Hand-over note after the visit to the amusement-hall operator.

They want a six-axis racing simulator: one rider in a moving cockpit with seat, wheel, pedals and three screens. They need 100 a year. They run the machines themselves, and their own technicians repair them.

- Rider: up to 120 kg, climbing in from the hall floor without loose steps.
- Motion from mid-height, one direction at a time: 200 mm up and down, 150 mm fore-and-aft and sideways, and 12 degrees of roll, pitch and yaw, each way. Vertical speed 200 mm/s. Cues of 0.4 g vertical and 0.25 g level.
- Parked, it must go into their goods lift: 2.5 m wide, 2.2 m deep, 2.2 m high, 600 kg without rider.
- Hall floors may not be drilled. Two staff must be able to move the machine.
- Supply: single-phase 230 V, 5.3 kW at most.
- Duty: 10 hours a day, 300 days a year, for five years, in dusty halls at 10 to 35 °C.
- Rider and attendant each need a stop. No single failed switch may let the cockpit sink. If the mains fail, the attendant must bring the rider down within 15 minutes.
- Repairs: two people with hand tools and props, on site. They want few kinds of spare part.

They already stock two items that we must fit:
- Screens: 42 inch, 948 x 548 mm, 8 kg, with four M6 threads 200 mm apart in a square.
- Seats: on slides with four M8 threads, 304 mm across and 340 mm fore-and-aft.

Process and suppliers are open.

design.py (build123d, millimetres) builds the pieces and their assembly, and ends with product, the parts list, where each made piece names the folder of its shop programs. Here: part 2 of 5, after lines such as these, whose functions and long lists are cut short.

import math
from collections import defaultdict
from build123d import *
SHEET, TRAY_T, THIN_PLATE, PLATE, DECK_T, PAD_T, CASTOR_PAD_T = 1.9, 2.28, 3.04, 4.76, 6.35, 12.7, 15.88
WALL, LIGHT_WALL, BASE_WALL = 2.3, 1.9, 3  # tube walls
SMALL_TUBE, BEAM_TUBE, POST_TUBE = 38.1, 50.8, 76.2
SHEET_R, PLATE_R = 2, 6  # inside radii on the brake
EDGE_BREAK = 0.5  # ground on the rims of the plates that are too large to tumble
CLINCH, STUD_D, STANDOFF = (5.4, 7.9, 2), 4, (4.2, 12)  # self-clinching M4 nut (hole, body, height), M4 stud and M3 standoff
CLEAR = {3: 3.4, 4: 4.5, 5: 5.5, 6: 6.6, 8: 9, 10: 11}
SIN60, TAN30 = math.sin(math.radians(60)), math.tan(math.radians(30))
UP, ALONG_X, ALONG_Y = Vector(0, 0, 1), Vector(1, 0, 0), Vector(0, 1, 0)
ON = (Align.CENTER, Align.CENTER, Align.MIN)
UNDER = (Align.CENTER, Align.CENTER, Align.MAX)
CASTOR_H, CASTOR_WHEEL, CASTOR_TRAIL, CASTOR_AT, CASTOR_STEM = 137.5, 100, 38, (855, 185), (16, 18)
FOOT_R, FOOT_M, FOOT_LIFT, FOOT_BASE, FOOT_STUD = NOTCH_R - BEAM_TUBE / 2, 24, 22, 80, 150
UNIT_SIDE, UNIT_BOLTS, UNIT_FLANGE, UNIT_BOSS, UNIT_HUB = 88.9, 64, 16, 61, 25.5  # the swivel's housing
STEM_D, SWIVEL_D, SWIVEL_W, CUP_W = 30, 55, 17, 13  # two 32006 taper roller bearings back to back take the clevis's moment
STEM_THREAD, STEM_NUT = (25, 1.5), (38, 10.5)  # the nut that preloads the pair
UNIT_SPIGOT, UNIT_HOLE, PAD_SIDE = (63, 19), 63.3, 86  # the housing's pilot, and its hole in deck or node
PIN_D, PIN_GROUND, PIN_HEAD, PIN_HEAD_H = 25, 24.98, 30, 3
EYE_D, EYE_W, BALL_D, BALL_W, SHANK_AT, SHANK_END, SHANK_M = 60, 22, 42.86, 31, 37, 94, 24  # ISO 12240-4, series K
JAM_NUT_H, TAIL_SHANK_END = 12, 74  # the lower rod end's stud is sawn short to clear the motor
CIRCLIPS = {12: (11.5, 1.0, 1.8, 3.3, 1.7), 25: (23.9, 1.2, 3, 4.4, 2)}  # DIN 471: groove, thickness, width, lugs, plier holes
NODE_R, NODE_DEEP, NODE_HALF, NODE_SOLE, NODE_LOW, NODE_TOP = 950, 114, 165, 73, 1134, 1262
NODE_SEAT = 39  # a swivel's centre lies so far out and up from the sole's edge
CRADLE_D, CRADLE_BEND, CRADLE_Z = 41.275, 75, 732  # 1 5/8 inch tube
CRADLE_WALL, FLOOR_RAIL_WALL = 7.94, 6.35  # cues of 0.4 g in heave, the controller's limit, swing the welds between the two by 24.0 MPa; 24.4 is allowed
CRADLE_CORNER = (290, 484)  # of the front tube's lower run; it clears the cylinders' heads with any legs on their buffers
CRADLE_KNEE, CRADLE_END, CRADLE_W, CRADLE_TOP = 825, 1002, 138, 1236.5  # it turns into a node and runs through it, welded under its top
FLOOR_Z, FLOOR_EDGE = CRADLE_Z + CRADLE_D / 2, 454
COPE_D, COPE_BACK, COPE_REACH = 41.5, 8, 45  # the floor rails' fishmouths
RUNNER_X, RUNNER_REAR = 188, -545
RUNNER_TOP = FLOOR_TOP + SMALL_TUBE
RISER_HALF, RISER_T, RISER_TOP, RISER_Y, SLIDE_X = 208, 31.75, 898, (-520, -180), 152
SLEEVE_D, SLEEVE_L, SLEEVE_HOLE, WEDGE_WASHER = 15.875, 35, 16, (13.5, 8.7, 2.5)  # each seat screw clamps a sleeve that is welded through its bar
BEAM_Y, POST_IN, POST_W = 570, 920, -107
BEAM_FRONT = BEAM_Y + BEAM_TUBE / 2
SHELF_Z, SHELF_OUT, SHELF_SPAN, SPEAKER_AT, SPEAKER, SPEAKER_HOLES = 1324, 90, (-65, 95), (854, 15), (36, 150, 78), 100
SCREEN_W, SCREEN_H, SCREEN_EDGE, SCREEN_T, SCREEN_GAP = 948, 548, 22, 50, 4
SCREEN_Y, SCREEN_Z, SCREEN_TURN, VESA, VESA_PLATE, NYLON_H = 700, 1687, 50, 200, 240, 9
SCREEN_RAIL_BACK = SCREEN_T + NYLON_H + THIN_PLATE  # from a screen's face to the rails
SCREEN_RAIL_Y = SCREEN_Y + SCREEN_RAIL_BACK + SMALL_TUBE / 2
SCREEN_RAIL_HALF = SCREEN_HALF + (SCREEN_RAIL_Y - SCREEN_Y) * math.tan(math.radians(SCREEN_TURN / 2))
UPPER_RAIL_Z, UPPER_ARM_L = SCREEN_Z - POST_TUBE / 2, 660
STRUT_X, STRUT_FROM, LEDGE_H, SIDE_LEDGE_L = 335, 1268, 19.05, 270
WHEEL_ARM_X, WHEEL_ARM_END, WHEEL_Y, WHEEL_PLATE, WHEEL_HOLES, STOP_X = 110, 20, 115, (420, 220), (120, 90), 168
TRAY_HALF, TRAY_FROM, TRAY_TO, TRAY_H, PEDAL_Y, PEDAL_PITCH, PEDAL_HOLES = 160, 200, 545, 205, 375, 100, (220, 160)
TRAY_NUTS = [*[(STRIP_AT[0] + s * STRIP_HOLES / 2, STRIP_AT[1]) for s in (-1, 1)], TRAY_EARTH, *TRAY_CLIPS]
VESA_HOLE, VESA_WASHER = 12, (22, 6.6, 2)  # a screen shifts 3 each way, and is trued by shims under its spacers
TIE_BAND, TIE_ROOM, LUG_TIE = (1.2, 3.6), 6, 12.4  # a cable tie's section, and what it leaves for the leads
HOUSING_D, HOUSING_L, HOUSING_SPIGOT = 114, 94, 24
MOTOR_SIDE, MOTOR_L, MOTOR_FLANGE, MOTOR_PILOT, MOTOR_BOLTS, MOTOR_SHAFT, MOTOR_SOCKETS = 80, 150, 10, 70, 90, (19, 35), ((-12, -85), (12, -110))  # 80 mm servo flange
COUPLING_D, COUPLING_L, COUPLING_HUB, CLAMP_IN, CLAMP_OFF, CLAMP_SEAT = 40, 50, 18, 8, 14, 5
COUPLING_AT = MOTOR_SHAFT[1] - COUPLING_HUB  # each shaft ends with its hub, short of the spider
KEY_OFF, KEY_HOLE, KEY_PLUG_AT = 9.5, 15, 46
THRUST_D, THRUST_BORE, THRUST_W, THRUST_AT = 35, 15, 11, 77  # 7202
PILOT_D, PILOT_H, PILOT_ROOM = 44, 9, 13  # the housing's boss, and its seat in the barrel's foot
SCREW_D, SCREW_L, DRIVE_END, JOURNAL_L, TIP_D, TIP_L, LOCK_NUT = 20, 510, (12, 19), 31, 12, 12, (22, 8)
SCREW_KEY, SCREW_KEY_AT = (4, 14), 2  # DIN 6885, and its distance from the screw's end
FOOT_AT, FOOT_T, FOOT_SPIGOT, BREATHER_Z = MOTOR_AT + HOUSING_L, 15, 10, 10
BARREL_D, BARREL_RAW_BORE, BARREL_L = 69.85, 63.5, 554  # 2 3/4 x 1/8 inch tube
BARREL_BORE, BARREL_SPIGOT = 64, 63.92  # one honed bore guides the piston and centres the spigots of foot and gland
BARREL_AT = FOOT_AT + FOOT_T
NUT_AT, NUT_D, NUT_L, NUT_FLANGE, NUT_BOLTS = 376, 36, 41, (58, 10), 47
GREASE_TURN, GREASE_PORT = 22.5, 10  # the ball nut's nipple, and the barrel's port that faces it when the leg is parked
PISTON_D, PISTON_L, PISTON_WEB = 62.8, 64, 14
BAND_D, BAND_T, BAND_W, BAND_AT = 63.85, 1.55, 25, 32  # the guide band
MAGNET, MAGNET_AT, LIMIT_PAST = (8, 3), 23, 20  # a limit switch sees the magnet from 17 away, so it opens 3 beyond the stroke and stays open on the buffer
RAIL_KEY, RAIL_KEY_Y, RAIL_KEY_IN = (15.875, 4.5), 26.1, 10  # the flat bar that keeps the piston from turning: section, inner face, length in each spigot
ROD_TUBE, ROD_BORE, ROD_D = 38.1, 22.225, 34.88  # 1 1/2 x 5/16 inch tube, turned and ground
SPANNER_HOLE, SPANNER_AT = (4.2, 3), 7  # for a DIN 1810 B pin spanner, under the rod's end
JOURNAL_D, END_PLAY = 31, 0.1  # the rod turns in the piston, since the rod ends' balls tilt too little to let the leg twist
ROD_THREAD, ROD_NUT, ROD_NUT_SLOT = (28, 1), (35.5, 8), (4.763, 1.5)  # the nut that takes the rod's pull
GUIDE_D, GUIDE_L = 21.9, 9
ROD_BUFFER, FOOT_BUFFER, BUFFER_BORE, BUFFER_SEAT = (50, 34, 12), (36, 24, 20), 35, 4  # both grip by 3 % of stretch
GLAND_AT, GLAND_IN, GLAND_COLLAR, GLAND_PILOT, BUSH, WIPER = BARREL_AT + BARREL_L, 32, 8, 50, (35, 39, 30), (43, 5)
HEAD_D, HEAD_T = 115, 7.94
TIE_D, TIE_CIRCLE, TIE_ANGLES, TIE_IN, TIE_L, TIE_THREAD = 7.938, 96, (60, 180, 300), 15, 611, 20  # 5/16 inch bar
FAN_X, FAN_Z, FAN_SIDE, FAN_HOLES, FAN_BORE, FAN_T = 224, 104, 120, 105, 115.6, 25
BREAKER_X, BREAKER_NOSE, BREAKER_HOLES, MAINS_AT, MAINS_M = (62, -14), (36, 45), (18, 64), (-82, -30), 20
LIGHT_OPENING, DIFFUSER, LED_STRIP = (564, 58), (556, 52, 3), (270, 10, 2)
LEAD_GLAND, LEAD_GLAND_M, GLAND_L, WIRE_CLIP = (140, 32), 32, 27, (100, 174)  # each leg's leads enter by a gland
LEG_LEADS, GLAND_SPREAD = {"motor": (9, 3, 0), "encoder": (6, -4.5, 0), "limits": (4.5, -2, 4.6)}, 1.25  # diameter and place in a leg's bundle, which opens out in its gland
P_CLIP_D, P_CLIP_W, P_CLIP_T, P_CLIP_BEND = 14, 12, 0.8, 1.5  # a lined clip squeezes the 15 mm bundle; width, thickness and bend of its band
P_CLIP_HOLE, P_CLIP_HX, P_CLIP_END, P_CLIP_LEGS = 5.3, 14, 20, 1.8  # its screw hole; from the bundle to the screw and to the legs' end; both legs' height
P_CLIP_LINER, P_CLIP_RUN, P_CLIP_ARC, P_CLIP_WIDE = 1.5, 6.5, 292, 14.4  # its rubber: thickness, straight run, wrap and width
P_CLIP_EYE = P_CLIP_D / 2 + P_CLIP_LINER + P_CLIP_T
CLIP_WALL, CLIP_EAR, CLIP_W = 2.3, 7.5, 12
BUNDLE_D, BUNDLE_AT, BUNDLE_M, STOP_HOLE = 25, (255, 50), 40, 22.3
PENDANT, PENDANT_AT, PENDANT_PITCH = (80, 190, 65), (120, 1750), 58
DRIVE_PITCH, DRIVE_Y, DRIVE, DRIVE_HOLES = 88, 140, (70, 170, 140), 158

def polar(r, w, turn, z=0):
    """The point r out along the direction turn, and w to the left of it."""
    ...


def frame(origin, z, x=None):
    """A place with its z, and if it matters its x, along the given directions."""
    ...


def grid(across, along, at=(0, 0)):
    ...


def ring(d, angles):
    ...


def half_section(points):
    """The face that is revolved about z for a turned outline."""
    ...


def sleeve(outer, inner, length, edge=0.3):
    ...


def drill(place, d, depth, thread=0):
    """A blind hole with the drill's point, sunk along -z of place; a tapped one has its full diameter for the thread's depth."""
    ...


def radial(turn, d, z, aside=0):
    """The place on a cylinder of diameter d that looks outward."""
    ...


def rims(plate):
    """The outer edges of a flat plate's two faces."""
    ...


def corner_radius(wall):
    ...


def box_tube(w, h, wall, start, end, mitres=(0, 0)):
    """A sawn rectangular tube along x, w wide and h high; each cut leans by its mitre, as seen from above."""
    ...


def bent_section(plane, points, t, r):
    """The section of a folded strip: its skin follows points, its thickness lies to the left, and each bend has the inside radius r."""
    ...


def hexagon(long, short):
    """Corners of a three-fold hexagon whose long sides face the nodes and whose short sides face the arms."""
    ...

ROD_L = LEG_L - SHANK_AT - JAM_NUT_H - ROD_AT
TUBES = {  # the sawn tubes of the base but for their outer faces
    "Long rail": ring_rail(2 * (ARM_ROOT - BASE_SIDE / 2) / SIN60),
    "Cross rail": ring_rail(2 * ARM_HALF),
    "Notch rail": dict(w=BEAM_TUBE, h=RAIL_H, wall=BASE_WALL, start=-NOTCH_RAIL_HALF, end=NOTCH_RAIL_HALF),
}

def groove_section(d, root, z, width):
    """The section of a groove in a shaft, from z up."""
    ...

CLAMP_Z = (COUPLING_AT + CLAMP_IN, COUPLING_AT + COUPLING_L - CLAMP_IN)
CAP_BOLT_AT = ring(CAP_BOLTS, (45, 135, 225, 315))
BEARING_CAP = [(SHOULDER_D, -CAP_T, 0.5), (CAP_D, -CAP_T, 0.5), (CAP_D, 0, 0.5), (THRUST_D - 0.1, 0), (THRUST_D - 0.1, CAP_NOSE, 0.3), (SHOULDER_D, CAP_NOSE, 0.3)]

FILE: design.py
def make_bearing_cap():
    """Only its nose bears: four screws at 3 N m clamp the thrust bearings' outer rings on the housing's shoulder with 12 kN, against a peak thrust of 7.5.
    z = 0 is its flange's face"""
    with BuildPart() as cap:
        revolve(half_section(BEARING_CAP), Axis.Z)
        with Locations(*CAP_BOLT_AT):
            Hole(CLEAR[5] / 2)
    return cap.part


KEY_SLOT, KEY_RELIEF = RAIL_KEY[0] + 0.1, 4.8


def key_slot(z):
    """Takes an end of the key rail, from z up; its two corners are relieved for the bar's square edges"""
    with BuildSketch(Plane.XY.offset(z)) as slot:
        with Locations((0, RAIL_KEY_Y - 0.1)):
            Rectangle(KEY_SLOT, 10, align=(Align.CENTER, Align.MIN))
            with GridLocations(KEY_SLOT - KEY_RELIEF, 0, 2, 1):
                Circle(KEY_RELIEF / 2)
    return slot.sketch


FOOT_TOP, BREATHER_THREAD = FOOT_T + FOOT_SPIGOT, ((HOUSING_D - PILOT_D) / 2 + 1, 8)
FOOT_OUTSIDE = [(HOUSING_D, 0, 0.8), (HOUSING_D, FOOT_T, 1.5), (BARREL_SPIGOT, FOOT_T), (BARREL_SPIGOT, FOOT_TOP, 1)]
FOOT_BORE = [(BUFFER_BORE, FOOT_TOP, 0.5), (BUFFER_BORE, FOOT_TOP - BUFFER_SEAT), (FOOT_BUFFER[1], FOOT_TOP - BUFFER_SEAT), (FOOT_BUFFER[1], PILOT_ROOM), (PILOT_D, PILOT_ROOM), (PILOT_D, 0, 0.5)]
BREATHER_SEAT = radial(0, HOUSING_D, BREATHER_Z)


def make_barrel_foot():
    """Centres the barrel on the bearing housing's boss."""
    with BuildPart() as foot:
        revolve(half_section(FOOT_OUTSIDE + FOOT_BORE), Axis.Z)
        with Locations(*ring(TIE_CIRCLE, TIE_ANGLES)):
            Hole(CLEAR[8] / 2)
        extrude(key_slot(FOOT_TOP - RAIL_KEY_IN), RAIL_KEY_IN, mode=Mode.SUBTRACT)
        drill(BREATHER_SEAT, 5, *BREATHER_THREAD)  # the barrel breathes through a filter on the leg's underside
    return foot.part


BARREL = sleeve(BARREL_D, BARREL_BORE, BARREL_L, 0.6)
GREASE_SEAT = radial(GREASE_TURN, BARREL_D, NUT_AT - NUT_FLANGE[1] / 2 - BARREL_AT)


def make_barrel():
    with BuildPart() as barrel:
        revolve(half_section(BARREL), Axis.Z)
        with Locations(GREASE_SEAT):
            Cylinder(GREASE_PORT / 2, BARREL_D / 4, align=UNDER, mode=Mode.SUBTRACT)
    return barrel.part


RAIL_KEY_L = BARREL_L - FOOT_SPIGOT - GLAND_IN + 2 * RAIL_KEY_IN - 0.8


def make_key_rail():
    """Lies along the barrel's bore, and takes the ball nut's torque from the piston"""
    with BuildPart() as rail:
        Box(*RAIL_KEY, RAIL_KEY_L, align=ON)
    return rail.part


BAND_ROOT, BAND_GROOVE, WEB_AT = BAND_D - 2 * BAND_T, BAND_W + 0.2, PISTON_L - PISTON_WEB
PISTON_OUTSIDE = [(PISTON_D, 0, 1), (PISTON_D, BAND_AT), (BAND_ROOT, BAND_AT), (BAND_ROOT, BAND_AT + BAND_GROOVE), (PISTON_D, BAND_AT + BAND_GROOVE), (PISTON_D, PISTON_L, 1)]
PISTON_BORE = [(JOURNAL_D, PISTON_L, 0.4), (JOURNAL_D, WEB_AT), (NUT_D + 0.04, WEB_AT), (NUT_D + 0.04, 0, 0.5)]
PISTON_THREADS, KEYWAY, MAGNET_HOLE = (17, 13), (RAIL_KEY[0] + 0.15, RAIL_KEY_Y - 0.4), (MAGNET[0] + 0.1, MAGNET[1] + 0.4)
MAGNET_SEATS = [radial(turn, PISTON_D, MAGNET_AT) for turn in TIE_ANGLES[::2]]  # one for a left leg, one for a right


def make_piston():
    """Bronze: it holds the ball nut, slides on the key rail, and is the bearing in which the rod turns"""
    with BuildPart() as piston:
        revolve(half_section(PISTON_OUTSIDE + PISTON_BORE), Axis.Z)
        with Locations((0, KEYWAY[1], 0)):
            Box(KEYWAY[0], 10, PISTON_L, align=(Align.CENTER, Align.MIN, Align.MIN), mode=Mode.SUBTRACT)
        for at in ring(NUT_BOLTS, (45, 135, 225, 315)):
            drill(frame((*at, 0), -UP), 6, *PISTON_THREADS)
        with Locations(*MAGNET_SEATS):
            Cylinder(MAGNET_HOLE[0] / 2, MAGNET_HOLE[1], align=UNDER, mode=Mode.SUBTRACT)
    return piston.part


TIP_GUIDE = sleeve(GUIDE_D, TIP_D + 0.1, GUIDE_L, 0.6)


def make_tip_guide():
    """Steadies the screw's free end inside the rod"""
    with BuildPart() as guide:
        revolve(half_section(TIP_GUIDE), Axis.Z)
    return guide.part


ROD_STEP, ROD_RELIEF = -PISTON_WEB - END_PLAY, (26.5, 1.6)
ROD_LOW, ROD_SOCKET = ROD_STEP - ROD_NUT[1], SHANK_END - SHANK_AT - JAM_NUT_H + 4
ROD_OUTSIDE = [(ROD_THREAD[0], ROD_LOW, 0.7), (ROD_THREAD[0], ROD_STEP), (JOURNAL_D - 0.05, ROD_STEP, 0.3), (JOURNAL_D - 0.05, 0), (ROD_D, 0), (ROD_D, ROD_L, 1)]
SPANNER_SEATS = [radial(turn, ROD_D, ROD_L - SPANNER_AT) for turn in (0, 180)]


def make_rod():
    """A chromed tube; z = 0 is its shoulder on the piston."""
    with BuildPart() as rod:
        revolve(half_section([*ROD_OUTSIDE, (SHANK_M, ROD_L), (SHANK_M, ROD_L - ROD_SOCKET), (ROD_BORE, ROD_L - ROD_SOCKET), (ROD_BORE, ROD_LOW, 0.8)]), Axis.Z)
        revolve(groove_section(ROD_THREAD[0], ROD_RELIEF[0], ROD_STEP - ROD_RELIEF[1], ROD_RELIEF[1]), Axis.Z, mode=Mode.SUBTRACT)
        for seat in SPANNER_SEATS:  # a spanner holds it against the jam nut
            drill(seat, *SPANNER_HOLE)
    return rod.part


RING_NUT = sleeve(ROD_NUT[0], ROD_THREAD[0], ROD_NUT[1])


def make_rod_nut():
    """Is tightened on the rod's step by a tubular key in its slot, and bears under the piston's web"""
    with BuildPart() as nut:
        revolve(half_section(RING_NUT), Axis.Z)
        Box(ROD_NUT[0] + 2, *ROD_NUT_SLOT, align=ON, mode=Mode.SUBTRACT)
    return nut.part


GLAND_TOP = 2 * GLAND_COLLAR
GLAND_OUTSIDE = [(BARREL_SPIGOT, -GLAND_IN, 1), (BARREL_SPIGOT, 0), (BARREL_D, 0, 0.3), (BARREL_D, GLAND_COLLAR, 0.3), (GLAND_PILOT, GLAND_COLLAR), (GLAND_PILOT, GLAND_TOP, 0.5)]
GLAND_BORE = [(WIPER[0], GLAND_TOP, 0.4), (WIPER[0], GLAND_TOP - WIPER[1]), (BUSH[0] + 1, GLAND_TOP - WIPER[1]), (BUSH[0] + 1, BUSH[2] - GLAND_IN), (BUSH[1], BUSH[2] - GLAND_IN), (BUSH[1], -GLAND_IN, 0.6)]


def make_gland():
    """Closes the barrel; it holds the rod's bush and wiper."""
    with BuildPart() as gland:
        revolve(half_section(GLAND_OUTSIDE + GLAND_BORE), Axis.Z)
        extrude(key_slot(-GLAND_IN), RAIL_KEY_IN, mode=Mode.SUBTRACT)
    return gland.part


def make_head_flange():
    with BuildPart() as flange:
        with BuildSketch():
            Circle(HEAD_D / 2)
            Circle(GLAND_PILOT / 2 + 0.25, mode=Mode.SUBTRACT)
            with Locations(*ring(TIE_CIRCLE, TIE_ANGLES)):
                Circle(CLEAR[8] / 2, mode=Mode.SUBTRACT)
        extrude(amount=HEAD_T)
    return flange.part


def make_tie_rod():
    with BuildPart() as rod:
        Cylinder(TIE_D / 2, TIE_L, align=ON)  # M8 at both ends
        chamfer(rod.edges().filter_by(GeomType.CIRCLE), 0.6)
    return rod.part


# ================================================================ cockpit frame
NODE_KNEE = NODE_LOW + NODE_HALF - NODE_SOLE
NODE_SIDE = [(NODE_SOLE, 0), (NODE_HALF, NODE_KNEE - NODE_LOW), (NODE_HALF, NODE_TOP - NODE_LOW - PLATE)]
NODE_OUTLINE = [*[(-w, z) for w, z in NODE_SIDE[::-1]], *NODE_SIDE]


def node_seat(s):
    """Where a swivel sits on a node's wrap, whose x runs outward from the node's middle and whose z rises from its sole."""
    return frame((0, s * (NODE_SOLE + NODE_SEAT), NODE_SEAT), (0, s, -1), ALONG_X)


def make_node_wrap():
    with BuildPart() as wrap:
        extrude(bent_section(Plane.YZ, NODE_OUTLINE, PLATE, PLATE_R), NODE_DEEP / 2 - THIN_PLATE, both=True)
        with BuildSketch(Plane(node_seat(-1)), Plane(node_seat(1))):
            Circle(UNIT_HOLE / 2)
            with GridLocations(UNIT_BOLTS, UNIT_BOLTS, 2, 2):
                Circle(CLEAR[10] / 2)
        extrude(amount=-PLATE, mode=Mode.SUBTRACT)
    return wrap.part


def make_node_face():
    with BuildPart() as face:
        with BuildSketch() as flat:
            Polygon(*NODE_OUTLINE[1:-1], (NODE_HALF, NODE_TOP - NODE_LOW), (-NODE_HALF, NODE_TOP - NODE_LOW), align=None)
            fillet(flat.vertices().sort_by(Axis.Y)[:4], PLATE_R + PLATE)
        extrude(amount=THIN_PLATE)
    return face.part


def make_node_back():
    """The plate on the rider's side, through which two cradle tubes enter."""
    with BuildPart() as back:
        add(make_node_face())
        with Locations((-CRADLE_W, CRADLE_TOP - NODE_LOW), (CRADLE_W, CRADLE_TOP - NODE_LOW)):
            Hole(CRADLE_D / 2 + 0.1)
    return back.part


def make_node_top():
    with BuildPart() as top:
        with BuildSketch():
            Rectangle(NODE_DEEP - 2 * THIN_PLATE, 2 * NODE_HALF)
        extrude(amount=PLATE)
    return top.part


CRADLE_HALF = [polar(CRADLE_END, CRADLE_W, 30, CRADLE_TOP - CRADLE_Z), polar(CRADLE_KNEE, CRADLE_W, 30, CRADLE_TOP - CRADLE_Z), Vector(*CRADLE_CORNER)]
CRADLE_PATH = [Vector(s * p.X, p.Y - CRADLE_CORNER[1], p.Z) for s in (1, -1) for p in CRADLE_HALF[::s]]


def make_cradle_tube():
    """Hangs between two nodes; its origin is the middle of its lower run."""
    with BuildPart() as tube:
        with BuildLine() as path:
            FilletPolyline(*CRADLE_PATH, radius=CRADLE_BEND)
        with BuildSketch(Plane(CRADLE_PATH[0], z_dir=CRADLE_PATH[1] - CRADLE_PATH[0])):
            Circle(CRADLE_D / 2)
            Circle(CRADLE_D / 2 - CRADLE_WALL, mode=Mode.SUBTRACT)
        sweep(path=path.wire())
    return tube.part


FLOOR_OUTLINE = hexagon(FLOOR_EDGE - 4, CRADLE_CORNER[1])


def floor_blank():
    with BuildPart() as floor:
        with BuildSketch():
            Polygon(*FLOOR_OUTLINE, align=None)
            with Locations(*grid(*PEDAL_HOLES, (0, PEDAL_Y))):
                Circle(CLEAR[6] / 2, mode=Mode.SUBTRACT)
            with Locations((-SLIDE_X, RISER_Y[1]), (SLIDE_X, RISER_Y[1])):  # a driver reaches the seat's front screws
                Circle(9, mode=Mode.SUBTRACT)
        extrude(amount=THIN_PLATE)
    return floor.part


def make_floor_plate():
    with BuildPart() as floor:
        add(floor_blank())
        chamfer(rims(floor), EDGE_BREAK)
    return floor.part


COPE_X = (CRADLE_CORNER[1] - (FLOOR_EDGE - CRADLE_D / 2) / 2) / SIN60  # where a floor rail's middle line meets a cradle tube's
COPES = [frame((s * COPE_X, 0, 0), (-s / 2, SIN60, 0)) * Pos(0, 0, -COPE_REACH) for s in (-1, 1)]
FLOOR_RAIL_HALF = COPE_X - COPE_BACK / SIN60
BEAM_HALF = (POST_IN - BEAM_Y / 2) / SIN60
ARM_WAY = polar(1, 0, -SCREEN_TURN)
LOWER_ARM_L = (POST_W + POST_TUBE / 2 - Vector(SCREEN_RAIL_HALF, SCREEN_RAIL_Y).dot(polar(0, 1, 30))) / ARM_WAY.dot(polar(0, 1, 30))
STRUT_Y = SCREEN_RAIL_Y - SMALL_TUBE


def square(side, wall, length, mitres=(0, 0)):
    return dict(w=side, h=side, wall=wall, start=0, end=length, mitres=mitres)


def screen_rail(start, end, mitres):
    return dict(w=SMALL_TUBE, h=POST_TUBE, wall=LIGHT_WALL, start=start, end=end, mitres=mitres)


TUBES |= {
    "Floor rail": dict(w=CRADLE_D, h=CRADLE_D, wall=FLOOR_RAIL_WALL, start=-FLOOR_RAIL_HALF, end=FLOOR_RAIL_HALF, mitres=(30, -30)),
    "Runner": dict(w=BEAM_TUBE, h=SMALL_TUBE, wall=WALL, start=0, end=BEAM_FRONT - RUNNER_REAR),
    "Riser bar": dict(w=RISER_T, h=SMALL_TUBE, wall=WALL, start=RISER_T / 2 - RISER_HALF, end=RISER_HALF - RISER_T / 2, mitres=(-45, 45)),
    "Riser post": dict(w=RISER_T, h=SMALL_TUBE, wall=WALL, start=0, end=RISER_TOP - RISER_T / 2 - RUNNER_TOP, mitres=(0, -45)),
    "Wheel post": square(SMALL_TUBE, WALL, NODE_TOP - RUNNER_TOP),
    "Front beam": dict(w=BEAM_TUBE, h=BEAM_TUBE, wall=WALL, start=-BEAM_HALF, end=BEAM_HALF, mitres=(30, -30)),
    "Node block": square(POST_TUBE, WALL, NODE_HALF - POST_W - POST_TUBE / 2),
    "Screen post": square(POST_TUBE, WALL, UPPER_RAIL_Z - THIN_PLATE - NODE_TOP),
    "Screen rail": screen_rail(-SCREEN_RAIL_HALF, SCREEN_RAIL_HALF, (-SCREEN_TURN / 2, SCREEN_TURN / 2)),
    "Lower arm": screen_rail(0, LOWER_ARM_L, (-SCREEN_TURN / 2, 60 - SCREEN_TURN)),
    "Upper arm": screen_rail(0, UPPER_ARM_L, (-SCREEN_TURN / 2, 0)),
    "Screen strut": square(SMALL_TUBE, LIGHT_WALL, SCREEN_Z + POST_TUBE / 2 - STRUT_FROM),
    "Strut stay": square(SMALL_TUBE, LIGHT_WALL, STRUT_Y - SMALL_TUBE / 2 - BEAM_FRONT),
    "Wheel arm": square(SMALL_TUBE, WALL, BEAM_Y - BEAM_TUBE / 2 - WHEEL_ARM_END),
}


def make_floor_rail():
    with BuildPart() as rail:
        add(box_tube(**TUBES["Floor rail"]))
        with Locations(*COPES):
            Cylinder(COPE_D / 2, 2 * COPE_REACH, align=ON, mode=Mode.SUBTRACT)
    return rail.part


def make_runner():
    return box_tube(**TUBES["Runner"])


def make_riser_bar():
    with BuildPart() as bar:
        add(box_tube(**TUBES["Riser bar"]))
        with BuildSketch(Plane.XZ):
            with Locations((-SLIDE_X, 0), (SLIDE_X, 0)):
                Circle(SLEEVE_HOLE / 2)
        extrude(amount=RISER_T, both=True, mode=Mode.SUBTRACT)
    return bar.part


RISER_SLEEVE = sleeve(SLEEVE_D, CLEAR[8], SLEEVE_L, 0.5)


def make_riser_sleeve():
    """Gives a seat screw a grip of 4.7 diameters. Its top is dressed flush with the bar, and the coat is masked there and under the washer"""
    with BuildPart() as part:
        revolve(half_section(RISER_SLEEVE), Axis.Z)
    return part.part


def make_riser_post():
    return box_tube(**TUBES["Riser post"])


def make_wheel_post():
    return box_tube(**TUBES["Wheel post"])


def make_front_beam():
    return box_tube(**TUBES["Front beam"])


def make_node_block():
    return box_tube(**TUBES["Node block"])


def make_screen_post():
    return box_tube(**TUBES["Screen post"])


def make_screen_rail():
    return box_tube(**TUBES["Screen rail"])


def make_lower_arm():
    return box_tube(**TUBES["Lower arm"])


def make_upper_arm():
    return box_tube(**TUBES["Upper arm"])


def make_screen_strut():
    return box_tube(**TUBES["Screen strut"])


def make_strut_stay():
    return box_tube(**TUBES["Strut stay"])


def make_wheel_arm():
    return box_tube(**TUBES["Wheel arm"])


LEDGE_DEEP = STRUT_Y - SMALL_TUBE / 2 - SCREEN_Y


def ledge_section(deep):
    return bent_section(Plane.YZ, [(deep, 0), (0, 0), (0, -LEDGE_H)], SHEET, SHEET_R)


def make_screen_ledge():
    """An angle under the middle screen."""
    with BuildPart() as ledge:
        extrude(ledge_section(LEDGE_DEEP), SCREEN_W / 2, both=True)
    return ledge.part


def make_side_ledge():
    """An angle under a side screen, as far as the speaker."""
    with BuildPart() as ledge:
        extrude(ledge_section(SCREEN_RAIL_BACK), SIDE_LEDGE_L / 2, both=True)
        with Locations((0, SCREEN_RAIL_BACK)):  # a cable tie passes here
            Box(12, 10, 3 * SHEET, mode=Mode.SUBTRACT)
    return ledge.part


def make_post_cap():
    with BuildPart() as cap:
        with BuildSketch():
            RectangleRounded(POST_TUBE, POST_TUBE, corner_radius(WALL))
            with Locations((-POST_TUBE / 3, 0), (POST_TUBE / 3, 0)):  # vents
                Circle(3, mode=Mode.SUBTRACT)
        extrude(amount=THIN_PLATE)
    return cap.part


LUG, LUG_W, LUG_Z, LUG_HOLES = (20, 60), POST_W - 30, 1394, [(2, -12), (2, 12)]


def make_cable_lug():
    """The side screen's leads are tied to it."""
    with BuildPart() as lug:
        with BuildSketch():
            RectangleRounded(*LUG, 2)
            with Locations(*LUG_HOLES):
                Circle(3, mode=Mode.SUBTRACT)
        extrude(amount=THIN_PLATE)
    return lug.part


def make_speaker_shelf():
    with BuildPart() as shelf:
        with BuildSketch() as flat:
            Rectangle(SHELF_OUT, SHELF_SPAN[1] - SHELF_SPAN[0], align=(Align.MAX, Align.CENTER))
            fillet(flat.vertices().group_by(Axis.X)[0], 5)
            with Locations((SPEAKER_AT[0] - POST_IN, -SPEAKER_HOLES / 2), (SPEAKER_AT[0] - POST_IN, SPEAKER_HOLES / 2)):
                Circle(CLEAR[5] / 2, mode=Mode.SUBTRACT)
        extrude(amount=DECK_T)
    return shelf.part


def make_screen_plate():
    """VESA 200; a screen hangs by its upper screws in the open slots while it is aligned"""
    with BuildPart() as plate:
        with BuildSketch():
            RectangleRounded(VESA_PLATE, VESA_PLATE, 8)
            with GridLocations(VESA, VESA, 2, 2):
                Circle(VESA_HOLE / 2, mode=Mode.SUBTRACT)
            with Locations((-VESA / 2, VESA / 2), (VESA / 2, VESA / 2)):
                Rectangle(VESA_HOLE, VESA_PLATE - VESA, align=(Align.CENTER, Align.MIN), mode=Mode.SUBTRACT)
        extrude(amount=THIN_PLATE)
    return plate.part


def make_wheel_plate():
    """Carries the steering wheel and the rider's stop button"""
    with BuildPart() as plate:
        with BuildSketch():
            RectangleRounded(*WHEEL_PLATE, 25)
            with GridLocations(*WHEEL_HOLES, 2, 2):
                Circle(CLEAR[6] / 2, mode=Mode.SUBTRACT)
            with Locations((STOP_X, -60)):
                Circle(STOP_HOLE / 2, mode=Mode.SUBTRACT)
        extrude(amount=THIN_PLATE)
    return plate.part


def make_pedal_tray():
    with BuildPart() as tray:
        extrude(bent_section(Plane.YZ, [(TRAY_FROM - PEDAL_Y, 0), (TRAY_TO - PEDAL_Y, 0), (TRAY_TO - PEDAL_Y, TRAY_H)], TRAY_T, 2.5), TRAY_HALF, both=True)
        with GridLocations(*PEDAL_HOLES, 2, 2):
            Cylinder(CLEAR[6] / 2, 2 * TRAY_T, mode=Mode.SUBTRACT)
        with BuildSketch(Plane.XZ.offset(PEDAL_Y - TRAY_TO)):
            with Locations(*TRAY_NUTS):
                Circle(CLINCH[0] / 2)
        extrude(amount=TRAY_T, mode=Mode.SUBTRACT)
    return tray.part


# ================================================================ bought: fasteners
CAP_HEADS = {5: (8.5, 4), 6: (10, 5), 8: (13, 6), 10: (16, 8)}  # ISO 4762: head, key
BUTTON_HEADS = {3: (5.7, 1.65, 2), 4: (7.6, 2.2, 2.5), 5: (9.5, 2.75, 3), 6: (10.5, 3.3, 4)}  # ISO 7380: head, height, key
NUTS = {4: (7, 3.2), 8: (13, 6.8), 24: (36, JAM_NUT_H)}  # ISO 10511 and 4035: across flats, height
FOOT_NUT_H = 21.5  # ISO 4032
NYLON_COLLARS = {4: 1.8, 8: 2.4}


def make_cap_screw(d, length):
    head, key = CAP_HEADS[d]
    with BuildPart() as screw:
        revolve(half_section([(0, -length), (d, -length, 0.6), (d, 0), (head, 0), (head, d, d / 10), (0, d)]), Axis.Z)
        with BuildSketch(Plane.XY.offset(d)):
            RegularPolygon(key / 2, 6, major_radius=False)
        extrude(amount=-0.55 * d, mode=Mode.SUBTRACT)
    return screw.part


def make_button_screw(d, length):
    head, high, key = BUTTON_HEADS[d]
    with BuildPart() as screw:
        revolve(half_section([(0, -length), (d, -length, d / 9), (d, 0), (head, 0), (head, 0.15 * high), (0.9 * head, 0.42 * high), (1.25 * key, high), (0, high)]), Axis.Z)
        with BuildSketch(Plane.XY.offset(high)):
            RegularPolygon(key / 2, 6, major_radius=False)
        extrude(amount=-0.65 * high, mode=Mode.SUBTRACT)
    return screw.part


def make_nut(d, high=None):
    flats, high = NUTS[d][0], high or NUTS[d][1]
    with BuildPart() as nut:
        with BuildSketch():
            RegularPolygon(flats / 2, 6, major_radius=False)
            Circle(d / 2, mode=Mode.SUBTRACT)
        extrude(amount=high)
        if d in NYLON_COLLARS:
            top = high + NYLON_COLLARS[d]
            revolve(half_section([(d, high), (0.94 * flats, high), (0.8 * flats, top), (d, top)]), Axis.Z)
    return nut.part


def make_circlip(d):
    groove, t, wide, lug, hole = CIRCLIPS[d]
    gap = 0.17 * d
    across = gap / 2 + hole
    with BuildPart() as clip:
        with BuildSketch():
            with Locations((0, 0.2 * wide)):
                Circle(groove / 2 + 0.8 * wide)
            with Locations((0, -0.3 * groove)):
                Rectangle(gap + 4 * hole, groove, align=(Align.CENTER, Align.MAX))
            Circle(groove / 2 + lug, mode=Mode.INTERSECT)
            Circle(groove / 2, mode=Mode.SUBTRACT)
            Rectangle(gap, groove, align=(Align.CENTER, Align.MAX), mode=Mode.SUBTRACT)
            with Locations(*[(s * across, -math.sqrt((groove / 2 + lug - hole) ** 2 - across**2)) for s in (-1, 1)]):
                Circle(hole / 2, mode=Mode.SUBTRACT)
        extrude(amount=t)
    return clip.part


LOCK_WASHER = (7.6, 4.1, 0.9)  # DIN 127 B, pressed flat


def make_lock_washer():
    with BuildPart() as washer:
        add(make_ring(*LOCK_WASHER))
        Box(LOCK_WASHER[0], 0.5, 2, align=(Align.MIN, Align.CENTER, Align.CENTER), mode=Mode.SUBTRACT)
    return washer.part


def make_clinch_nut():
    hole, body, high = CLINCH
    with BuildPart() as nut:
        revolve(half_section([(4, -0.9), (hole, -0.9), (hole, 0), (body, 0), (body, high), (4, high)]), Axis.Z)
    return nut.part


def make_clinch_stud():
    with BuildPart() as stud:
        revolve(half_section([(0, 0), (STUD_D, 0), (STUD_D, 12, 0.45), (0, 12)]), Axis.Z)
    return stud.part


def make_split_ring(outer, inner, length, gap):
    """A guide band, open toward y."""
    with BuildPart() as part:
        add(make_ring(outer, inner, length))
        Box(gap, outer, length, align=(Align.CENTER, Align.MIN, Align.MIN), mode=Mode.SUBTRACT)
    return part.part


def make_lip_seal(shaft, outer, high):
    """A wiper or shaft seal; its lip is drawn as moulded, 1 under the shaft's size."""
    with BuildPart() as seal:
        revolve(half_section([(shaft + 2, 0), (outer + 0.08, 0, 0.3), (outer + 0.08, high), (shaft - 1, high), (shaft - 1, high - 1), (shaft + 2, high - 3)]), Axis.Z)
    return seal.part

NIPPLE_THREAD = 5
NIPPLE_SEAT = radial(GREASE_TURN, NUT_FLANGE[0], -NUT_FLANGE[1] / 2)


def make_grease_nipple():
    """A funnel nipple for a pointed gun"""
    with BuildPart() as nipple:
        with BuildSketch():
            RegularPolygon(3.5, 6, major_radius=False)
        extrude(amount=2)
        Cylinder(6 / 2, NIPPLE_THREAD, align=UNDER)
        revolve(half_section([(0, 2), (5, 2), (2, 0.5), (2, -NIPPLE_THREAD), (0, -NIPPLE_THREAD)]), Axis.Z, mode=Mode.SUBTRACT)
    return nipple.part


def make_breather():
    """A sintered filter on an M5 stud"""
    with BuildPart() as breather:
        with BuildSketch():
            RegularPolygon(4, 6, major_radius=False)
        extrude(amount=3)
        revolve(half_section([(0, -NIPPLE_THREAD), (5, -NIPPLE_THREAD, 0.5), (5, 3), (7, 3), (7, 5, 1), (0, 5)]), Axis.Z)
        Cylinder(1.5, NIPPLE_THREAD, align=UNDER, mode=Mode.SUBTRACT)
    return breather.part


def make_magnet():
    with BuildPart() as magnet:
        Cylinder(MAGNET[0] / 2, MAGNET[1], align=ON)
    return magnet.part


def clip_eye(d):
    """From a P-clip's screw to the middle of what it holds."""
    return Vector(0, d / 2 + CLIP_EAR, d / 2 + CLIP_WALL)


def make_cable_clip(d, screw):
    """A P-clip; its origin is its screw's axis on the wall, and the cable runs along x."""
    _, y, z = clip_eye(d)
    with BuildPart() as clip:
        with BuildSketch(Plane.YZ):
            with Locations((y, z)):
                Circle(z - 0.1)
            with Locations((-6, 0)):
                Rectangle(y + 6, 1.6, align=(Align.MIN, Align.MIN))
            with Locations((y, z)):
                Circle(d / 2, mode=Mode.SUBTRACT)
        extrude(amount=CLIP_W / 2, both=True)
        Cylinder(CLEAR[screw] / 2, 4, mode=Mode.SUBTRACT)
    return clip.part


def make_p_clip_band():
    """Its lower leg lies on z = 0; the bundle runs along y above x = 0, and the screw stands at +x."""
    r, b = P_CLIP_EYE - P_CLIP_T / 2, P_CLIP_BEND + P_CLIP_T / 2
    upper = P_CLIP_LEGS - P_CLIP_T / 2
    fall = math.degrees(math.asin((P_CLIP_EYE - upper - b) / (r + b)))
    knee = (r + b) * math.cos(math.radians(fall))
    with BuildPart() as band:
        with BuildLine(Plane.XZ) as path:
            Line((P_CLIP_END, P_CLIP_T / 2), (0, P_CLIP_T / 2))
            CenterArc((0, P_CLIP_EYE), r, -90, -270 - fall)
            CenterArc((knee, upper + b), b, 180 - fall, 90 + fall)
            Line((knee, upper), (P_CLIP_END, upper))
        with BuildSketch(Plane((P_CLIP_END, 0, P_CLIP_T / 2), ALONG_Y, -ALONG_X)):
            Rectangle(P_CLIP_W, P_CLIP_T)
        sweep(path=path.line)
        with Locations((P_CLIP_HX, 0)):
            Cylinder(P_CLIP_HOLE / 2, 10, mode=Mode.SUBTRACT)
        fillet(band.edges().filter_by(Axis.Z).group_by(Axis.X)[-1], 0.4 * P_CLIP_W)
    return band.part


def make_p_clip_liner():
    with BuildPart() as liner:
        with BuildSketch(Plane.YZ) as channel:  # it grips the band's edges
            with Locations((0, P_CLIP_LINER / 2)):
                Rectangle(P_CLIP_WIDE, 2 * P_CLIP_T + P_CLIP_LINER)
            with Locations((0, P_CLIP_T / 2)):
                Rectangle(P_CLIP_W + 0.1, P_CLIP_T + 0.1, mode=Mode.SUBTRACT)
            with Locations((0, -0.5)):
                Rectangle(P_CLIP_W - 4, 1.2, mode=Mode.SUBTRACT)
        extrude(amount=P_CLIP_RUN)
        revolve(channel.sketch, Axis((0, 0, P_CLIP_EYE), ALONG_Y), P_CLIP_ARC)
        split(bisect_by=Plane.XY)  # the screw presses its lips flat
    return liner.part


def make_ring(outer, inner, length):
    """Bushes, buffers, spacers and washers."""
    with BuildPart() as part:
        Cylinder(outer / 2, length, align=ON)
        Hole(inner / 2)
    return part.part


def make_hole_plug():
    with BuildPart() as plug:
        revolve(half_section([(0, 0), (KEY_HOLE + 0.5, 0, 0.8), (KEY_HOLE + 0.5, 8), (KEY_HOLE - 4, 8), (KEY_HOLE - 4, 6), (0, 6)]), Axis.Z)
    return plug.part


def make_port_plug():
    """z = 0 is the barrel's outside; its shank ends within the wall"""
    with BuildPart() as plug:
        revolve(half_section([(0, -2.7), (GREASE_PORT + 0.4, -2.7, 0.5), (GREASE_PORT + 0.4, 0), (GREASE_PORT + 4, 0), (GREASE_PORT + 4, 1.5, 0.8), (0, 1.5)]), Axis.Z)
    return plug.part


def make_cable_tie(w, h):
    """Drawn tight round a section w wide and h high, and round the leads that lie on its top; z runs along them"""
    t, wide = TIE_BAND
    with BuildPart() as tie:
        with BuildSketch():
            with Locations((0, TIE_ROOM / 2)):
                RectangleRounded(w + 2 * t, h + TIE_ROOM + 2 * t, t + 0.3)
                RectangleRounded(w, h + TIE_ROOM, 0.3, mode=Mode.SUBTRACT)
        extrude(amount=wide / 2, both=True)
    return tie.part


def make_tube_plug(w, h, wall):
    with BuildPart() as plug:
        with BuildSketch():
            RectangleRounded(w, h, corner_radius(wall))
        extrude(amount=4)
        with BuildSketch():
            RectangleRounded(w - 2 * wall, h - 2 * wall, corner_radius(wall) - wall)
            Rectangle(w - 2 * wall - 5, h - 2 * wall - 5, mode=Mode.SUBTRACT)
        extrude(amount=-14)
    return plug.part


# ================================================================ bought: castors and feet
CASTOR_AXLE = (-CASTOR_TRAIL, 0, CASTOR_WHEEL / 2 - CASTOR_H)
CASTOR_HUB, CASTOR_TREAD, CASTOR_RACE = 44, 32, -17.5  # the last is the height of the swivel's balls


def make_castor_stem():
    d, length = CASTOR_STEM
    with BuildPart() as stem:
        revolve(half_section([(0, length), (d, length, 1), (d, -8), (36, -8), (54, -11), (58, CASTOR_RACE), (0, CASTOR_RACE)]), Axis.Z)
        with BuildSketch():
            RegularPolygon(15, 6, major_radius=False)
        extrude(amount=-8)
    return stem.part


def make_castor_fork():
    """With its lower ball race, axle bolt and brake pedal."""
    with BuildPart() as fork:
        with BuildSketch(Plane.XZ):
            Polygon((32, -22), (32, -31), (-27, -95), (-38, -101), (-50, -95), (-63, -33), (-58, -27), (-32, -22), align=None)
        extrude(amount=CASTOR_HUB / 2 + 2.5, both=True)
        with Locations((0, 0, -25)):
            Box(200, CASTOR_HUB, 200, align=UNDER, mode=Mode.SUBTRACT)
        revolve(half_section([(0, CASTOR_RACE), (58, CASTOR_RACE), (64, -22), (64, -24), (0, -24)]), Axis.Z)
        with BuildSketch(Plane.XZ):
            Polygon((-54, -29), (-78, -32), (-110, -41), (-110, -44), (-78, -35), (-54, -34), align=None)
        extrude(amount=CASTOR_HUB / 2 + 1, both=True)
        with Locations(Location(CASTOR_AXLE, (90, 0, 0))):
            Cylinder(5, CASTOR_HUB + 20)
        with BuildSketch(*[Plane((CASTOR_AXLE[0], s * (CASTOR_HUB / 2 + 2.5), CASTOR_AXLE[2]), ALONG_X, (0, s, 0)) for s in (-1, 1)]):
            RegularPolygon(8, 6, major_radius=False)
        extrude(amount=6)
    return fork.part


def make_castor_wheel():
    side = [(10.2, CASTOR_HUB / 2 - 0.2), (22, CASTOR_HUB / 2 - 0.2), (22, 7), (66, 7), (68, CASTOR_TREAD / 2)]
    with BuildPart() as wheel:
        revolve(half_section([*side, (CASTOR_WHEEL, CASTOR_TREAD / 2), (CASTOR_WHEEL, -CASTOR_TREAD / 2), *[(d, -z) for d, z in side[::-1]]]), Axis.Z)
        fillet(wheel.edges().filter_by(GeomType.CIRCLE).group_by(SortBy.RADIUS)[-1], 6)
    return wheel.part


def make_levelling_foot():
    with BuildPart() as foot:
        revolve(half_section([(0, 0), (FOOT_BASE, 0, 1), (FOOT_BASE, 12, 2), (38, 12), (34, 16), (FOOT_M, 16), (FOOT_M, 26 + FOOT_STUD, 1.5), (0, 26 + FOOT_STUD)]), Axis.Z)
        with BuildSketch(Plane.XY.offset(16)):
            RegularPolygon(15, 6, major_radius=False)
        extrude(amount=10)
    return foot.part


# ================================================================ bought: bearings, rod ends and the drive
THRUST_BEARING = (THRUST_BORE, THRUST_D, THRUST_W, 6.3, (THRUST_W / 2,))  # bore, outside, width, balls, heights of their rows


def raceway(z):
    """The diameter of a 32006's outer raceway, z from the cup's back."""
    return 44 + 2 * z * math.tan(math.radians(16))


def make_bearing_cup():
    with BuildPart() as cup:
        revolve(half_section([(raceway(0) + 0.08, 0), (SWIVEL_D, 0, 1), (SWIVEL_D, CUP_W, 0.3), (raceway(CUP_W) + 0.08, CUP_W)]), Axis.Z)
    return cup.part


def make_bearing_cone():
    """The inner ring with the ring of its rollers."""
    with BuildPart() as cone:
        revolve(half_section([(STEM_D, 0, 0.3), (39, 0), (39, 2), (raceway(1), 1), (raceway(CUP_W), CUP_W), (46, CUP_W + 1), (46, SWIVEL_W), (STEM_D, SWIVEL_W, 1)]), Axis.Z)
    return cone.part


def make_stem_nut():
    outer, high = STEM_NUT
    with BuildPart() as nut:
        revolve(half_section(sleeve(outer, STEM_THREAD[0], high, 0.5)), Axis.Z)
        with PolarLocations(outer / 2, 4):  # for a hook spanner or socket
            Box(4, 5, high, align=ON, mode=Mode.SUBTRACT)
    return nut.part


def make_inner_ring(bore, outside, width, balls, rows):
    """A bearing's inner ring with the rings of its balls."""
    race = (bore + outside) / 2
    with BuildPart() as inner:
        revolve(half_section([(bore, 0, 0.5), (race - balls / 2, 0), (race - balls / 2, width), (bore, width, 0.5)]), Axis.Z)
        with Locations(*[(0, 0, z) for z in rows]):
            Torus(race / 2, balls / 2)
    return inner.part


def make_outer_ring(bore, outside, width, balls, rows):
    race = (bore + outside) / 2
    with BuildPart() as outer:
        revolve(half_section([(race + 0.4 * balls, 0), (outside, 0, 0.6), (outside, width, 0.6), (race + 0.4 * balls, width)]), Axis.Z)
        with Locations(*[(0, 0, z) for z in rows]):
            Torus(race / 2, balls / 2 + 0.04, mode=Mode.SUBTRACT)
    return outer.part


def make_rod_end(stud_end):
    with BuildPart() as end:
        Cylinder(EYE_D / 2, EYE_W, rotation=(90, 0, 0))
        fillet(end.edges().filter_by(GeomType.CIRCLE), 3.3)
        revolve(half_section([(0, -24), (20, -24), (SHANK_M, -30), (SHANK_M, -stud_end, 1.4), (0, -stud_end)]), Axis.Z)
        Sphere(BALL_D / 2 + 0.04, mode=Mode.SUBTRACT)
    return end.part


def make_rod_end_ball():
    with BuildPart() as ball:
        Sphere(BALL_D / 2)
        Box(BALL_D + 2, BALL_W, BALL_D + 2, mode=Mode.INTERSECT)
        Cylinder(PIN_D / 2, BALL_W, rotation=(90, 0, 0), mode=Mode.SUBTRACT)
    return ball.part


ROTOR = [(0, -135), (12, -135), (12, -112), (52, -112), (52, -98), (15, -98), (15, -85), (42, -85), (42, -22), (20, -22), (20, 3)]  # encoder stub, brake disc, magnets
SOCKET, PLUG, PLUG_OUTLET = (24, 20, 7), (16, 12, 6), (24, 18)  # of power and brake
ENCODER_SOCKET, ENCODER_PLUG, PLUG_KEY = 20, 14, 2  # round, so that neither plug enters the other's socket
POWER_SEAT, ENCODER_SEAT = (frame((x, MOTOR_SIDE / 2 + SOCKET[2], z), ALONG_Y, ALONG_X) for x, z in MOTOR_SOCKETS)
MOTOR_GROOVE, MOTOR_GROOVE_PITCH, RATING_PLATE, RATING_PLATE_AT = (3, 2, 92), 13, (34, 1, 40), -126
MOTOR_BOLT_AT = ring(MOTOR_BOLTS, (45, 135, 225, 315))


def keyed_nose(seat, w, h, deep, grip=0, mode=Mode.SUBTRACT):
    """A plug's nose or its socket, sunk along -z of seat; two cut corners let it in one way only."""
    with BuildSketch(Plane(seat)) as nose:
        Rectangle(w + grip, h + grip)
        chamfer(nose.vertices().group_by(Axis.Y)[-1], h / 4)
    extrude(nose.sketch, -deep, mode=mode)


def make_servo_motor():
    """z = 0 is the flange's face; the sockets look along y."""
    with BuildPart() as motor:
        with BuildSketch():
            Rectangle(MOTOR_SIDE, MOTOR_SIDE)
            Circle(53, mode=Mode.INTERSECT)
            with Locations(*MOTOR_BOLT_AT):
                Circle(CLEAR[6] / 2, mode=Mode.SUBTRACT)
        extrude(amount=-MOTOR_FLANGE)
        with BuildSketch(Plane.XY.offset(-MOTOR_FLANGE)):
            Rectangle(MOTOR_SIDE, MOTOR_SIDE)
            with Locations(*ring(MOTOR_BOLTS + 18, (45, 135, 225, 315))):
                Circle(17, mode=Mode.SUBTRACT)
        extrude(amount=MOTOR_FLANGE - MOTOR_L)
        Cylinder(MOTOR_PILOT / 2, 3, align=ON)
        with Locations(POWER_SEAT):
            Box(*SOCKET, align=UNDER)
        keyed_nose(POWER_SEAT, *PLUG)
        with Locations(ENCODER_SEAT):
            Cylinder(ENCODER_SOCKET / 2, SOCKET[2], align=UNDER)
            Cylinder(ENCODER_PLUG / 2, PLUG[2], align=UNDER, mode=Mode.SUBTRACT)
            with Locations((0, ENCODER_PLUG / 2)):
                Box(PLUG_KEY, PLUG_KEY, PLUG[2], align=UNDER)
        with Locations((0, -MOTOR_SIDE / 2, -MOTOR_FLANGE)):  # ribs
            with GridLocations(MOTOR_GROOVE_PITCH, 0, 3, 1):
                Box(*MOTOR_GROOVE, align=(Align.CENTER, Align.MIN, Align.MAX), mode=Mode.SUBTRACT)
        with Locations((0, -MOTOR_SIDE / 2, RATING_PLATE_AT)):
            Box(*RATING_PLATE)
        revolve(half_section([(0, -135.05), (12.1, -135.05), (12.1, -112.05), (53, -112.05), (53, -97.95), (15.1, -97.95), (15.1, -85.05), (43, -85.05), (43, -21.95), (20.1, -21.95), (20.1, 4), (0, 4)]), Axis.Z, mode=Mode.SUBTRACT)
    return motor.part


def make_servo_rotor():
    d, length = MOTOR_SHAFT
    with BuildPart() as rotor:
        revolve(half_section([*ROTOR, (d, 3), (d, length, 0.8), (0, length)]), Axis.Z)
        with Locations((-d / 2, 0, 9)):  # 6 mm key
            Box(5, 6, 22, align=ON)
    return rotor.part


PLUG_BOOT_AT = frame((0, 0, PLUG_OUTLET[1]), ALONG_Y)  # each lead leaves toward the leg's foot


def make_motor_plug():
    with BuildPart() as plug:
        Box(SOCKET[0] - 2, SOCKET[1] - 2, PLUG_OUTLET[1] + 8, align=ON)
        keyed_nose(Location(), *PLUG, 0.04, Mode.ADD)  # its sealing ribs grip in the socket
        with Locations(PLUG_BOOT_AT):
            Cone(7.5, 5.5, PLUG_OUTLET[0], align=ON)
    return plug.part


def make_encoder_plug():
    with BuildPart() as plug:
        revolve(half_section([(0, -PLUG[2]), (ENCODER_PLUG + 0.02, -PLUG[2], 0.5), (ENCODER_PLUG + 0.02, 0), (ENCODER_SOCKET, 0), (ENCODER_SOCKET, 8, 0.5),
                              (ENCODER_SOCKET - 3, 8), (ENCODER_SOCKET - 3, PLUG_OUTLET[1] + 8, 1), (0, PLUG_OUTLET[1] + 8)]), Axis.Z)
        with Locations((0, ENCODER_PLUG / 2)):
            Box(PLUG_KEY + 0.2, PLUG_KEY + 0.2, PLUG[2], align=UNDER, mode=Mode.SUBTRACT)
        with Locations(PLUG_BOOT_AT):
            Cone(6, 4, PLUG_OUTLET[0], align=ON)
    return plug.part


def make_coupling():
    """A jaw coupling with two keyed and slit clamping hubs"""
    hub, far, spider = COUPLING_HUB, COUPLING_L - COUPLING_HUB, 18  # the last is the spider's hole
    with BuildPart() as coupling:
        revolve(half_section([(MOTOR_SHAFT[0], 0, 0.5), (COUPLING_D, 0, 0.5), (COUPLING_D, hub), (COUPLING_D - 2, hub), (COUPLING_D - 2, far), (COUPLING_D, far),
                              (COUPLING_D, COUPLING_L, 0.5), (DRIVE_END[0], COUPLING_L, 0.5), (DRIVE_END[0], far), (spider, far), (spider, hub), (MOTOR_SHAFT[0], hub)]), Axis.Z)
        with Locations((-MOTOR_SHAFT[0] / 2, 0, 0)):
            Box(5.4, 6, hub, align=ON, mode=Mode.SUBTRACT)
        with Locations((-DRIVE_END[0] / 2, 0, far)):
            Box(3.6, SCREW_KEY[0], hub, align=ON, mode=Mode.SUBTRACT)
        with Locations((0, COUPLING_D / 4 + 2, CLAMP_IN - 1), (0, COUPLING_D / 4 + 2, COUPLING_L - CLAMP_IN + 1)):
            Box(1.5, COUPLING_D / 2, 2 * CLAMP_IN, mode=Mode.SUBTRACT)
        with Locations(*[radial(0, 2 * CLAMP_SEAT, z - COUPLING_AT, CLAMP_OFF) for z in CLAMP_Z]):  # M5 across each slit
            Cylinder(4.5, COUPLING_D / 2, align=ON, mode=Mode.SUBTRACT)
            Cylinder(CLEAR[5] / 2, CLAMP_SEAT, align=UNDER, mode=Mode.SUBTRACT)
            Cylinder(5 / 2, COUPLING_D, align=UNDER, mode=Mode.SUBTRACT)
    return coupling.part


KEY_SEAT = frame((2.5 - DRIVE_END[0] / 2, 0, SCREW_KEY_AT + SCREW_KEY[1] / 2 - JOURNAL_L - DRIVE_END[1]), -ALONG_X, UP)


def make_parallel_key():
    with BuildPart() as key:
        with BuildSketch():
            SlotOverall(SCREW_KEY[1], SCREW_KEY[0])
        extrude(amount=SCREW_KEY[0])
    return key.part


def make_ball_screw():
    """z = 0 is its shoulder on the thrust bearings"""
    end = -JOURNAL_L - DRIVE_END[1]
    with BuildPart() as screw:
        revolve(half_section([(0, end), (DRIVE_END[0], end, 0.5), (DRIVE_END[0], -JOURNAL_L), (THRUST_BORE, -JOURNAL_L, 0.6), (THRUST_BORE, 0), (SCREW_D, 0), (SCREW_D, SCREW_L), (TIP_D, SCREW_L),
                              (TIP_D, SCREW_L + GUIDE_L + 0.1), (CIRCLIPS[TIP_D][0], SCREW_L + GUIDE_L + 0.1), (CIRCLIPS[TIP_D][0], SCREW_L + GUIDE_L + 1.2), (TIP_D, SCREW_L + GUIDE_L + 1.2), (TIP_D, SCREW_L + TIP_L, 0.5), (0, SCREW_L + TIP_L)]), Axis.Z)
        add(KEY_SEAT * make_parallel_key(), mode=Mode.SUBTRACT)
    return screw.part


def make_ball_nut():
    with BuildPart() as nut:
        with BuildSketch():
            Circle(NUT_FLANGE[0] / 2)
            Rectangle(NUT_FLANGE[0], 44, mode=Mode.INTERSECT)
            with Locations(*ring(NUT_BOLTS, (0, 45, 135, 180, 225, 315))):  # DIN 69051, six holes
                Circle(CLEAR[6] / 2, mode=Mode.SUBTRACT)
        extrude(amount=-NUT_FLANGE[1])
        Cylinder(NUT_D / 2, NUT_L, align=ON)
        Cylinder(SCREW_D / 2 + 0.04, 3 * NUT_L, mode=Mode.SUBTRACT)
        with Locations(NIPPLE_SEAT):  # its M6 grease hole
            Cylinder(6 / 2, NIPPLE_THREAD + 2, align=UNDER, mode=Mode.SUBTRACT)
            Cylinder(1.5, NUT_FLANGE[0] / 2, align=UNDER, mode=Mode.SUBTRACT)
    return nut.part


def make_lock_nut():
    with BuildPart() as nut:
        with BuildSketch():
            RegularPolygon(LOCK_NUT[0] / 2, 6, major_radius=False)
            Circle(THRUST_BORE / 2, mode=Mode.SUBTRACT)
        extrude(amount=LOCK_NUT[1])
    return nut.part


SWITCH_L = 26


def make_limit_switch():
    """Clips on a tie rod, which is its z, and lies against the barrel"""
    reach = (TIE_CIRCLE - BARREL_D) / 2 - 0.2
    with BuildPart() as switch:
        Cylinder(TIE_D / 2 + 1.2, 12)
        with Locations((-reach, 0)):
            Box(reach - TIE_D / 2 - 0.3, 7, SWITCH_L, align=(Align.MIN, Align.CENTER, Align.CENTER))
        Cylinder(TIE_D / 2, 12, mode=Mode.SUBTRACT)
        with Locations((TIE_D / 2, 0)):
            Box(4, 2, 12, mode=Mode.SUBTRACT)
    return switch.part


# ================================================================ bought: electrics
def make_fan_frame():
    with BuildPart() as fan:
        with BuildSketch(Plane.XY, Plane.XY.offset(FAN_T - 4)):
            RectangleRounded(FAN_SIDE, FAN_SIDE, 6)
        extrude(amount=4)
        Cylinder(FAN_SIDE / 2 - 0.2, FAN_T, align=ON)
        with GridLocations(FAN_HOLES, FAN_HOLES, 2, 2):  # closed corners bear the screws' pull
            Cylinder(5, FAN_T, align=ON)
            Cylinder(4.3 / 2, FAN_T, align=ON, mode=Mode.SUBTRACT)
        Cylinder(FAN_BORE / 2, FAN_T, align=ON, mode=Mode.SUBTRACT)
        Cylinder(21, 3.4, align=ON)
        Box(FAN_BORE + 1, 4.4, 3.4, align=ON)
        Box(4.4, FAN_BORE + 1, 3.4, align=ON)
        Cylinder(4, 16, align=ON)
    return fan.part


def make_fan_rotor():
    with BuildPart() as rotor:
        with Locations((0, 0, 3.8)):
            Cylinder(21, FAN_T - 4.3, align=ON)
        with PolarLocations(37, 7):
            with Locations((0, 0, 14)):
                Box(36, 27, 1.5, rotation=(38, 0, 0))
        Cylinder(4.05, 16.05, align=ON, mode=Mode.SUBTRACT)
    return rotor.part


GUARD_WIRE = 1.6


def make_fan_guard():
    with BuildPart() as guard:
        with BuildSketch():
            for turn in (45, -45):
                Rectangle(FAN_HOLES * math.sqrt(2), 2, rotation=turn)
            with GridLocations(FAN_HOLES, FAN_HOLES, 2, 2):
                Circle(4.2)
                Circle(CLEAR[4] / 2, mode=Mode.SUBTRACT)
        extrude(amount=GUARD_WIRE)
        with BuildSketch(Plane.XZ):
            with Locations(*[(r, GUARD_WIRE + 0.4) for r in range(8, 58, 8)]):
                RegularPolygon(1, 6)
        revolve(axis=Axis.Z)
    return guard.part


def make_breaker():
    """z = 0 is the face of its panel clip."""
    with BuildPart() as breaker:
        Box(BREAKER_NOSE[0], 80, 58, align=UNDER)
        Box(*BREAKER_NOSE, 12, align=ON)
        with Locations((0, 0, 12)):
            Box(0.6, BREAKER_NOSE[1], 2, mode=Mode.SUBTRACT)  # the seam between its poles
        with Locations((0, -7, 12)):  # a toggle in each pole's recess, and the bar that ties them
            with GridLocations(BREAKER_NOSE[0] / 2, 0, 2, 1):
                Box(10, 18, 5, align=UNDER, mode=Mode.SUBTRACT)
                with Locations((0, 5)):
                    Box(8, 5, 10)
            with Locations((0, 5, 4)):
                Box(30, 7, 5, align=ON)
        with GridLocations(*BREAKER_HOLES, 2, 2):
            Cylinder(3 / 2, 9, align=UNDER, mode=Mode.SUBTRACT)
    return breaker.part


def make_cable_gland(thread, cable, leads=()):
    """With leads, its seal has a hole for each."""
    with BuildPart() as gland:
        with BuildSketch():
            RegularPolygon(0.62 * thread, 6, major_radius=False)
        extrude(amount=6)
        revolve(half_section([(0, -10), (thread, -10, 0.8), (thread, 6), (1.2 * thread, 9), (1.2 * thread, 22), (cable + 4, GLAND_L), (0, GLAND_L)]), Axis.Z)
        for d, x, y in leads or [(cable + 0.5, 0, 0)]:
            with Locations((-GLAND_SPREAD * x, GLAND_SPREAD * y)):
                Cylinder(d / 2, 60, mode=Mode.SUBTRACT)
    return gland.part


def make_gland_nut(thread):
    with BuildPart() as nut:
        with BuildSketch():
            RegularPolygon(0.63 * thread, 6, major_radius=False)
            Circle(thread / 2, mode=Mode.SUBTRACT)
        extrude(amount=6)
    return nut.part


MUSHROOM = [(29.5, 0), (29.5, 11), (20, 11), (20, 20), (40, 24), (40, 35, 2), (20, 39), (0, 39)]


def make_stop_button():
    with BuildPart() as button:
        revolve(half_section([(0, -13), (22, -13, 0.8), (22, 0), *MUSHROOM]), Axis.Z)
    return button.part


def make_pendant_case():
    """Lies on its back, with its gland toward -y"""
    with BuildPart() as case:
        Box(*PENDANT, align=ON)
        fillet(case.edges().filter_by(Axis.Z), 10)
        chamfer(case.edges().group_by(Axis.Z)[-1], 3)
        with Locations(frame((0, -PENDANT[1] / 2, PENDANT[2] / 2), -ALONG_Y)):
            Cone(13, 7, 40, align=ON)
    return case.part


def make_lowering_key():
    with BuildPart() as key:
        Cylinder(MUSHROOM[0][0] / 2, 14, align=ON)
        with BuildSketch(Plane.XZ):
            with Locations((0, 24)):
                RectangleRounded(22, 26, 6)
        extrude(amount=1.25, both=True)
    return key.part


def make_stop_contacts():
    """The fixing ring, whose face is z = 0, with two contact blocks."""
    with BuildPart() as contacts:
        Cylinder(14.5, 14, align=UNDER)
        with Locations((0, 0, -14)):
            Box(28, 30, 30, align=UNDER)
        Cylinder(11, 13, align=UNDER, mode=Mode.SUBTRACT)
    return contacts.part


def make_earth_lug():
    with BuildPart() as lug:
        with BuildSketch():
            with Locations((6, 0)):
                SlotOverall(21, 9)
            Circle(4.3 / 2, mode=Mode.SUBTRACT)
        extrude(amount=1)
    return lug.part


def make_led_strip():
    with BuildPart() as strip:
        Box(*LED_STRIP[:2], 0.6, align=ON)
        with GridLocations(LED_STRIP[0] / 9, 0, 9, 1):
            Box(5, 5, LED_STRIP[2], align=ON)
    return strip.part


def make_servo_drive():
    """Lies on its back; terminals, sockets and display look up"""
    w, length, high = DRIVE
    with BuildPart() as drive:
        Box(w, length, 3, align=ON)
        Box(w, length - 26, high - 10, align=ON)
        with Locations((w / 2, 0, 8)):  # heat sink
            with GridLocations(0, 12, 1, 11):
                Box(20, 7, high, align=ON, mode=Mode.SUBTRACT)
        with Locations((-20, -18, high - 10)):  # L, N, brake resistor, U, V, W
            Box(16, 92, 10, align=ON)
        with Locations((8, -10, high - 10)):  # control, D-sub 25
            Box(10, 42, 6, align=ON)
        with Locations((8, -52, high - 10)):  # encoder, D-sub 15
            Box(10, 26, 6, align=ON)
        with Locations((-5, 50, high - 10)):
            Box(46, 20, 1.5, align=ON)
        with GridLocations(0, DRIVE_HOLES, 1, 2):
            Cylinder(CLEAR[4] / 2, 8, mode=Mode.SUBTRACT)
    return drive.part
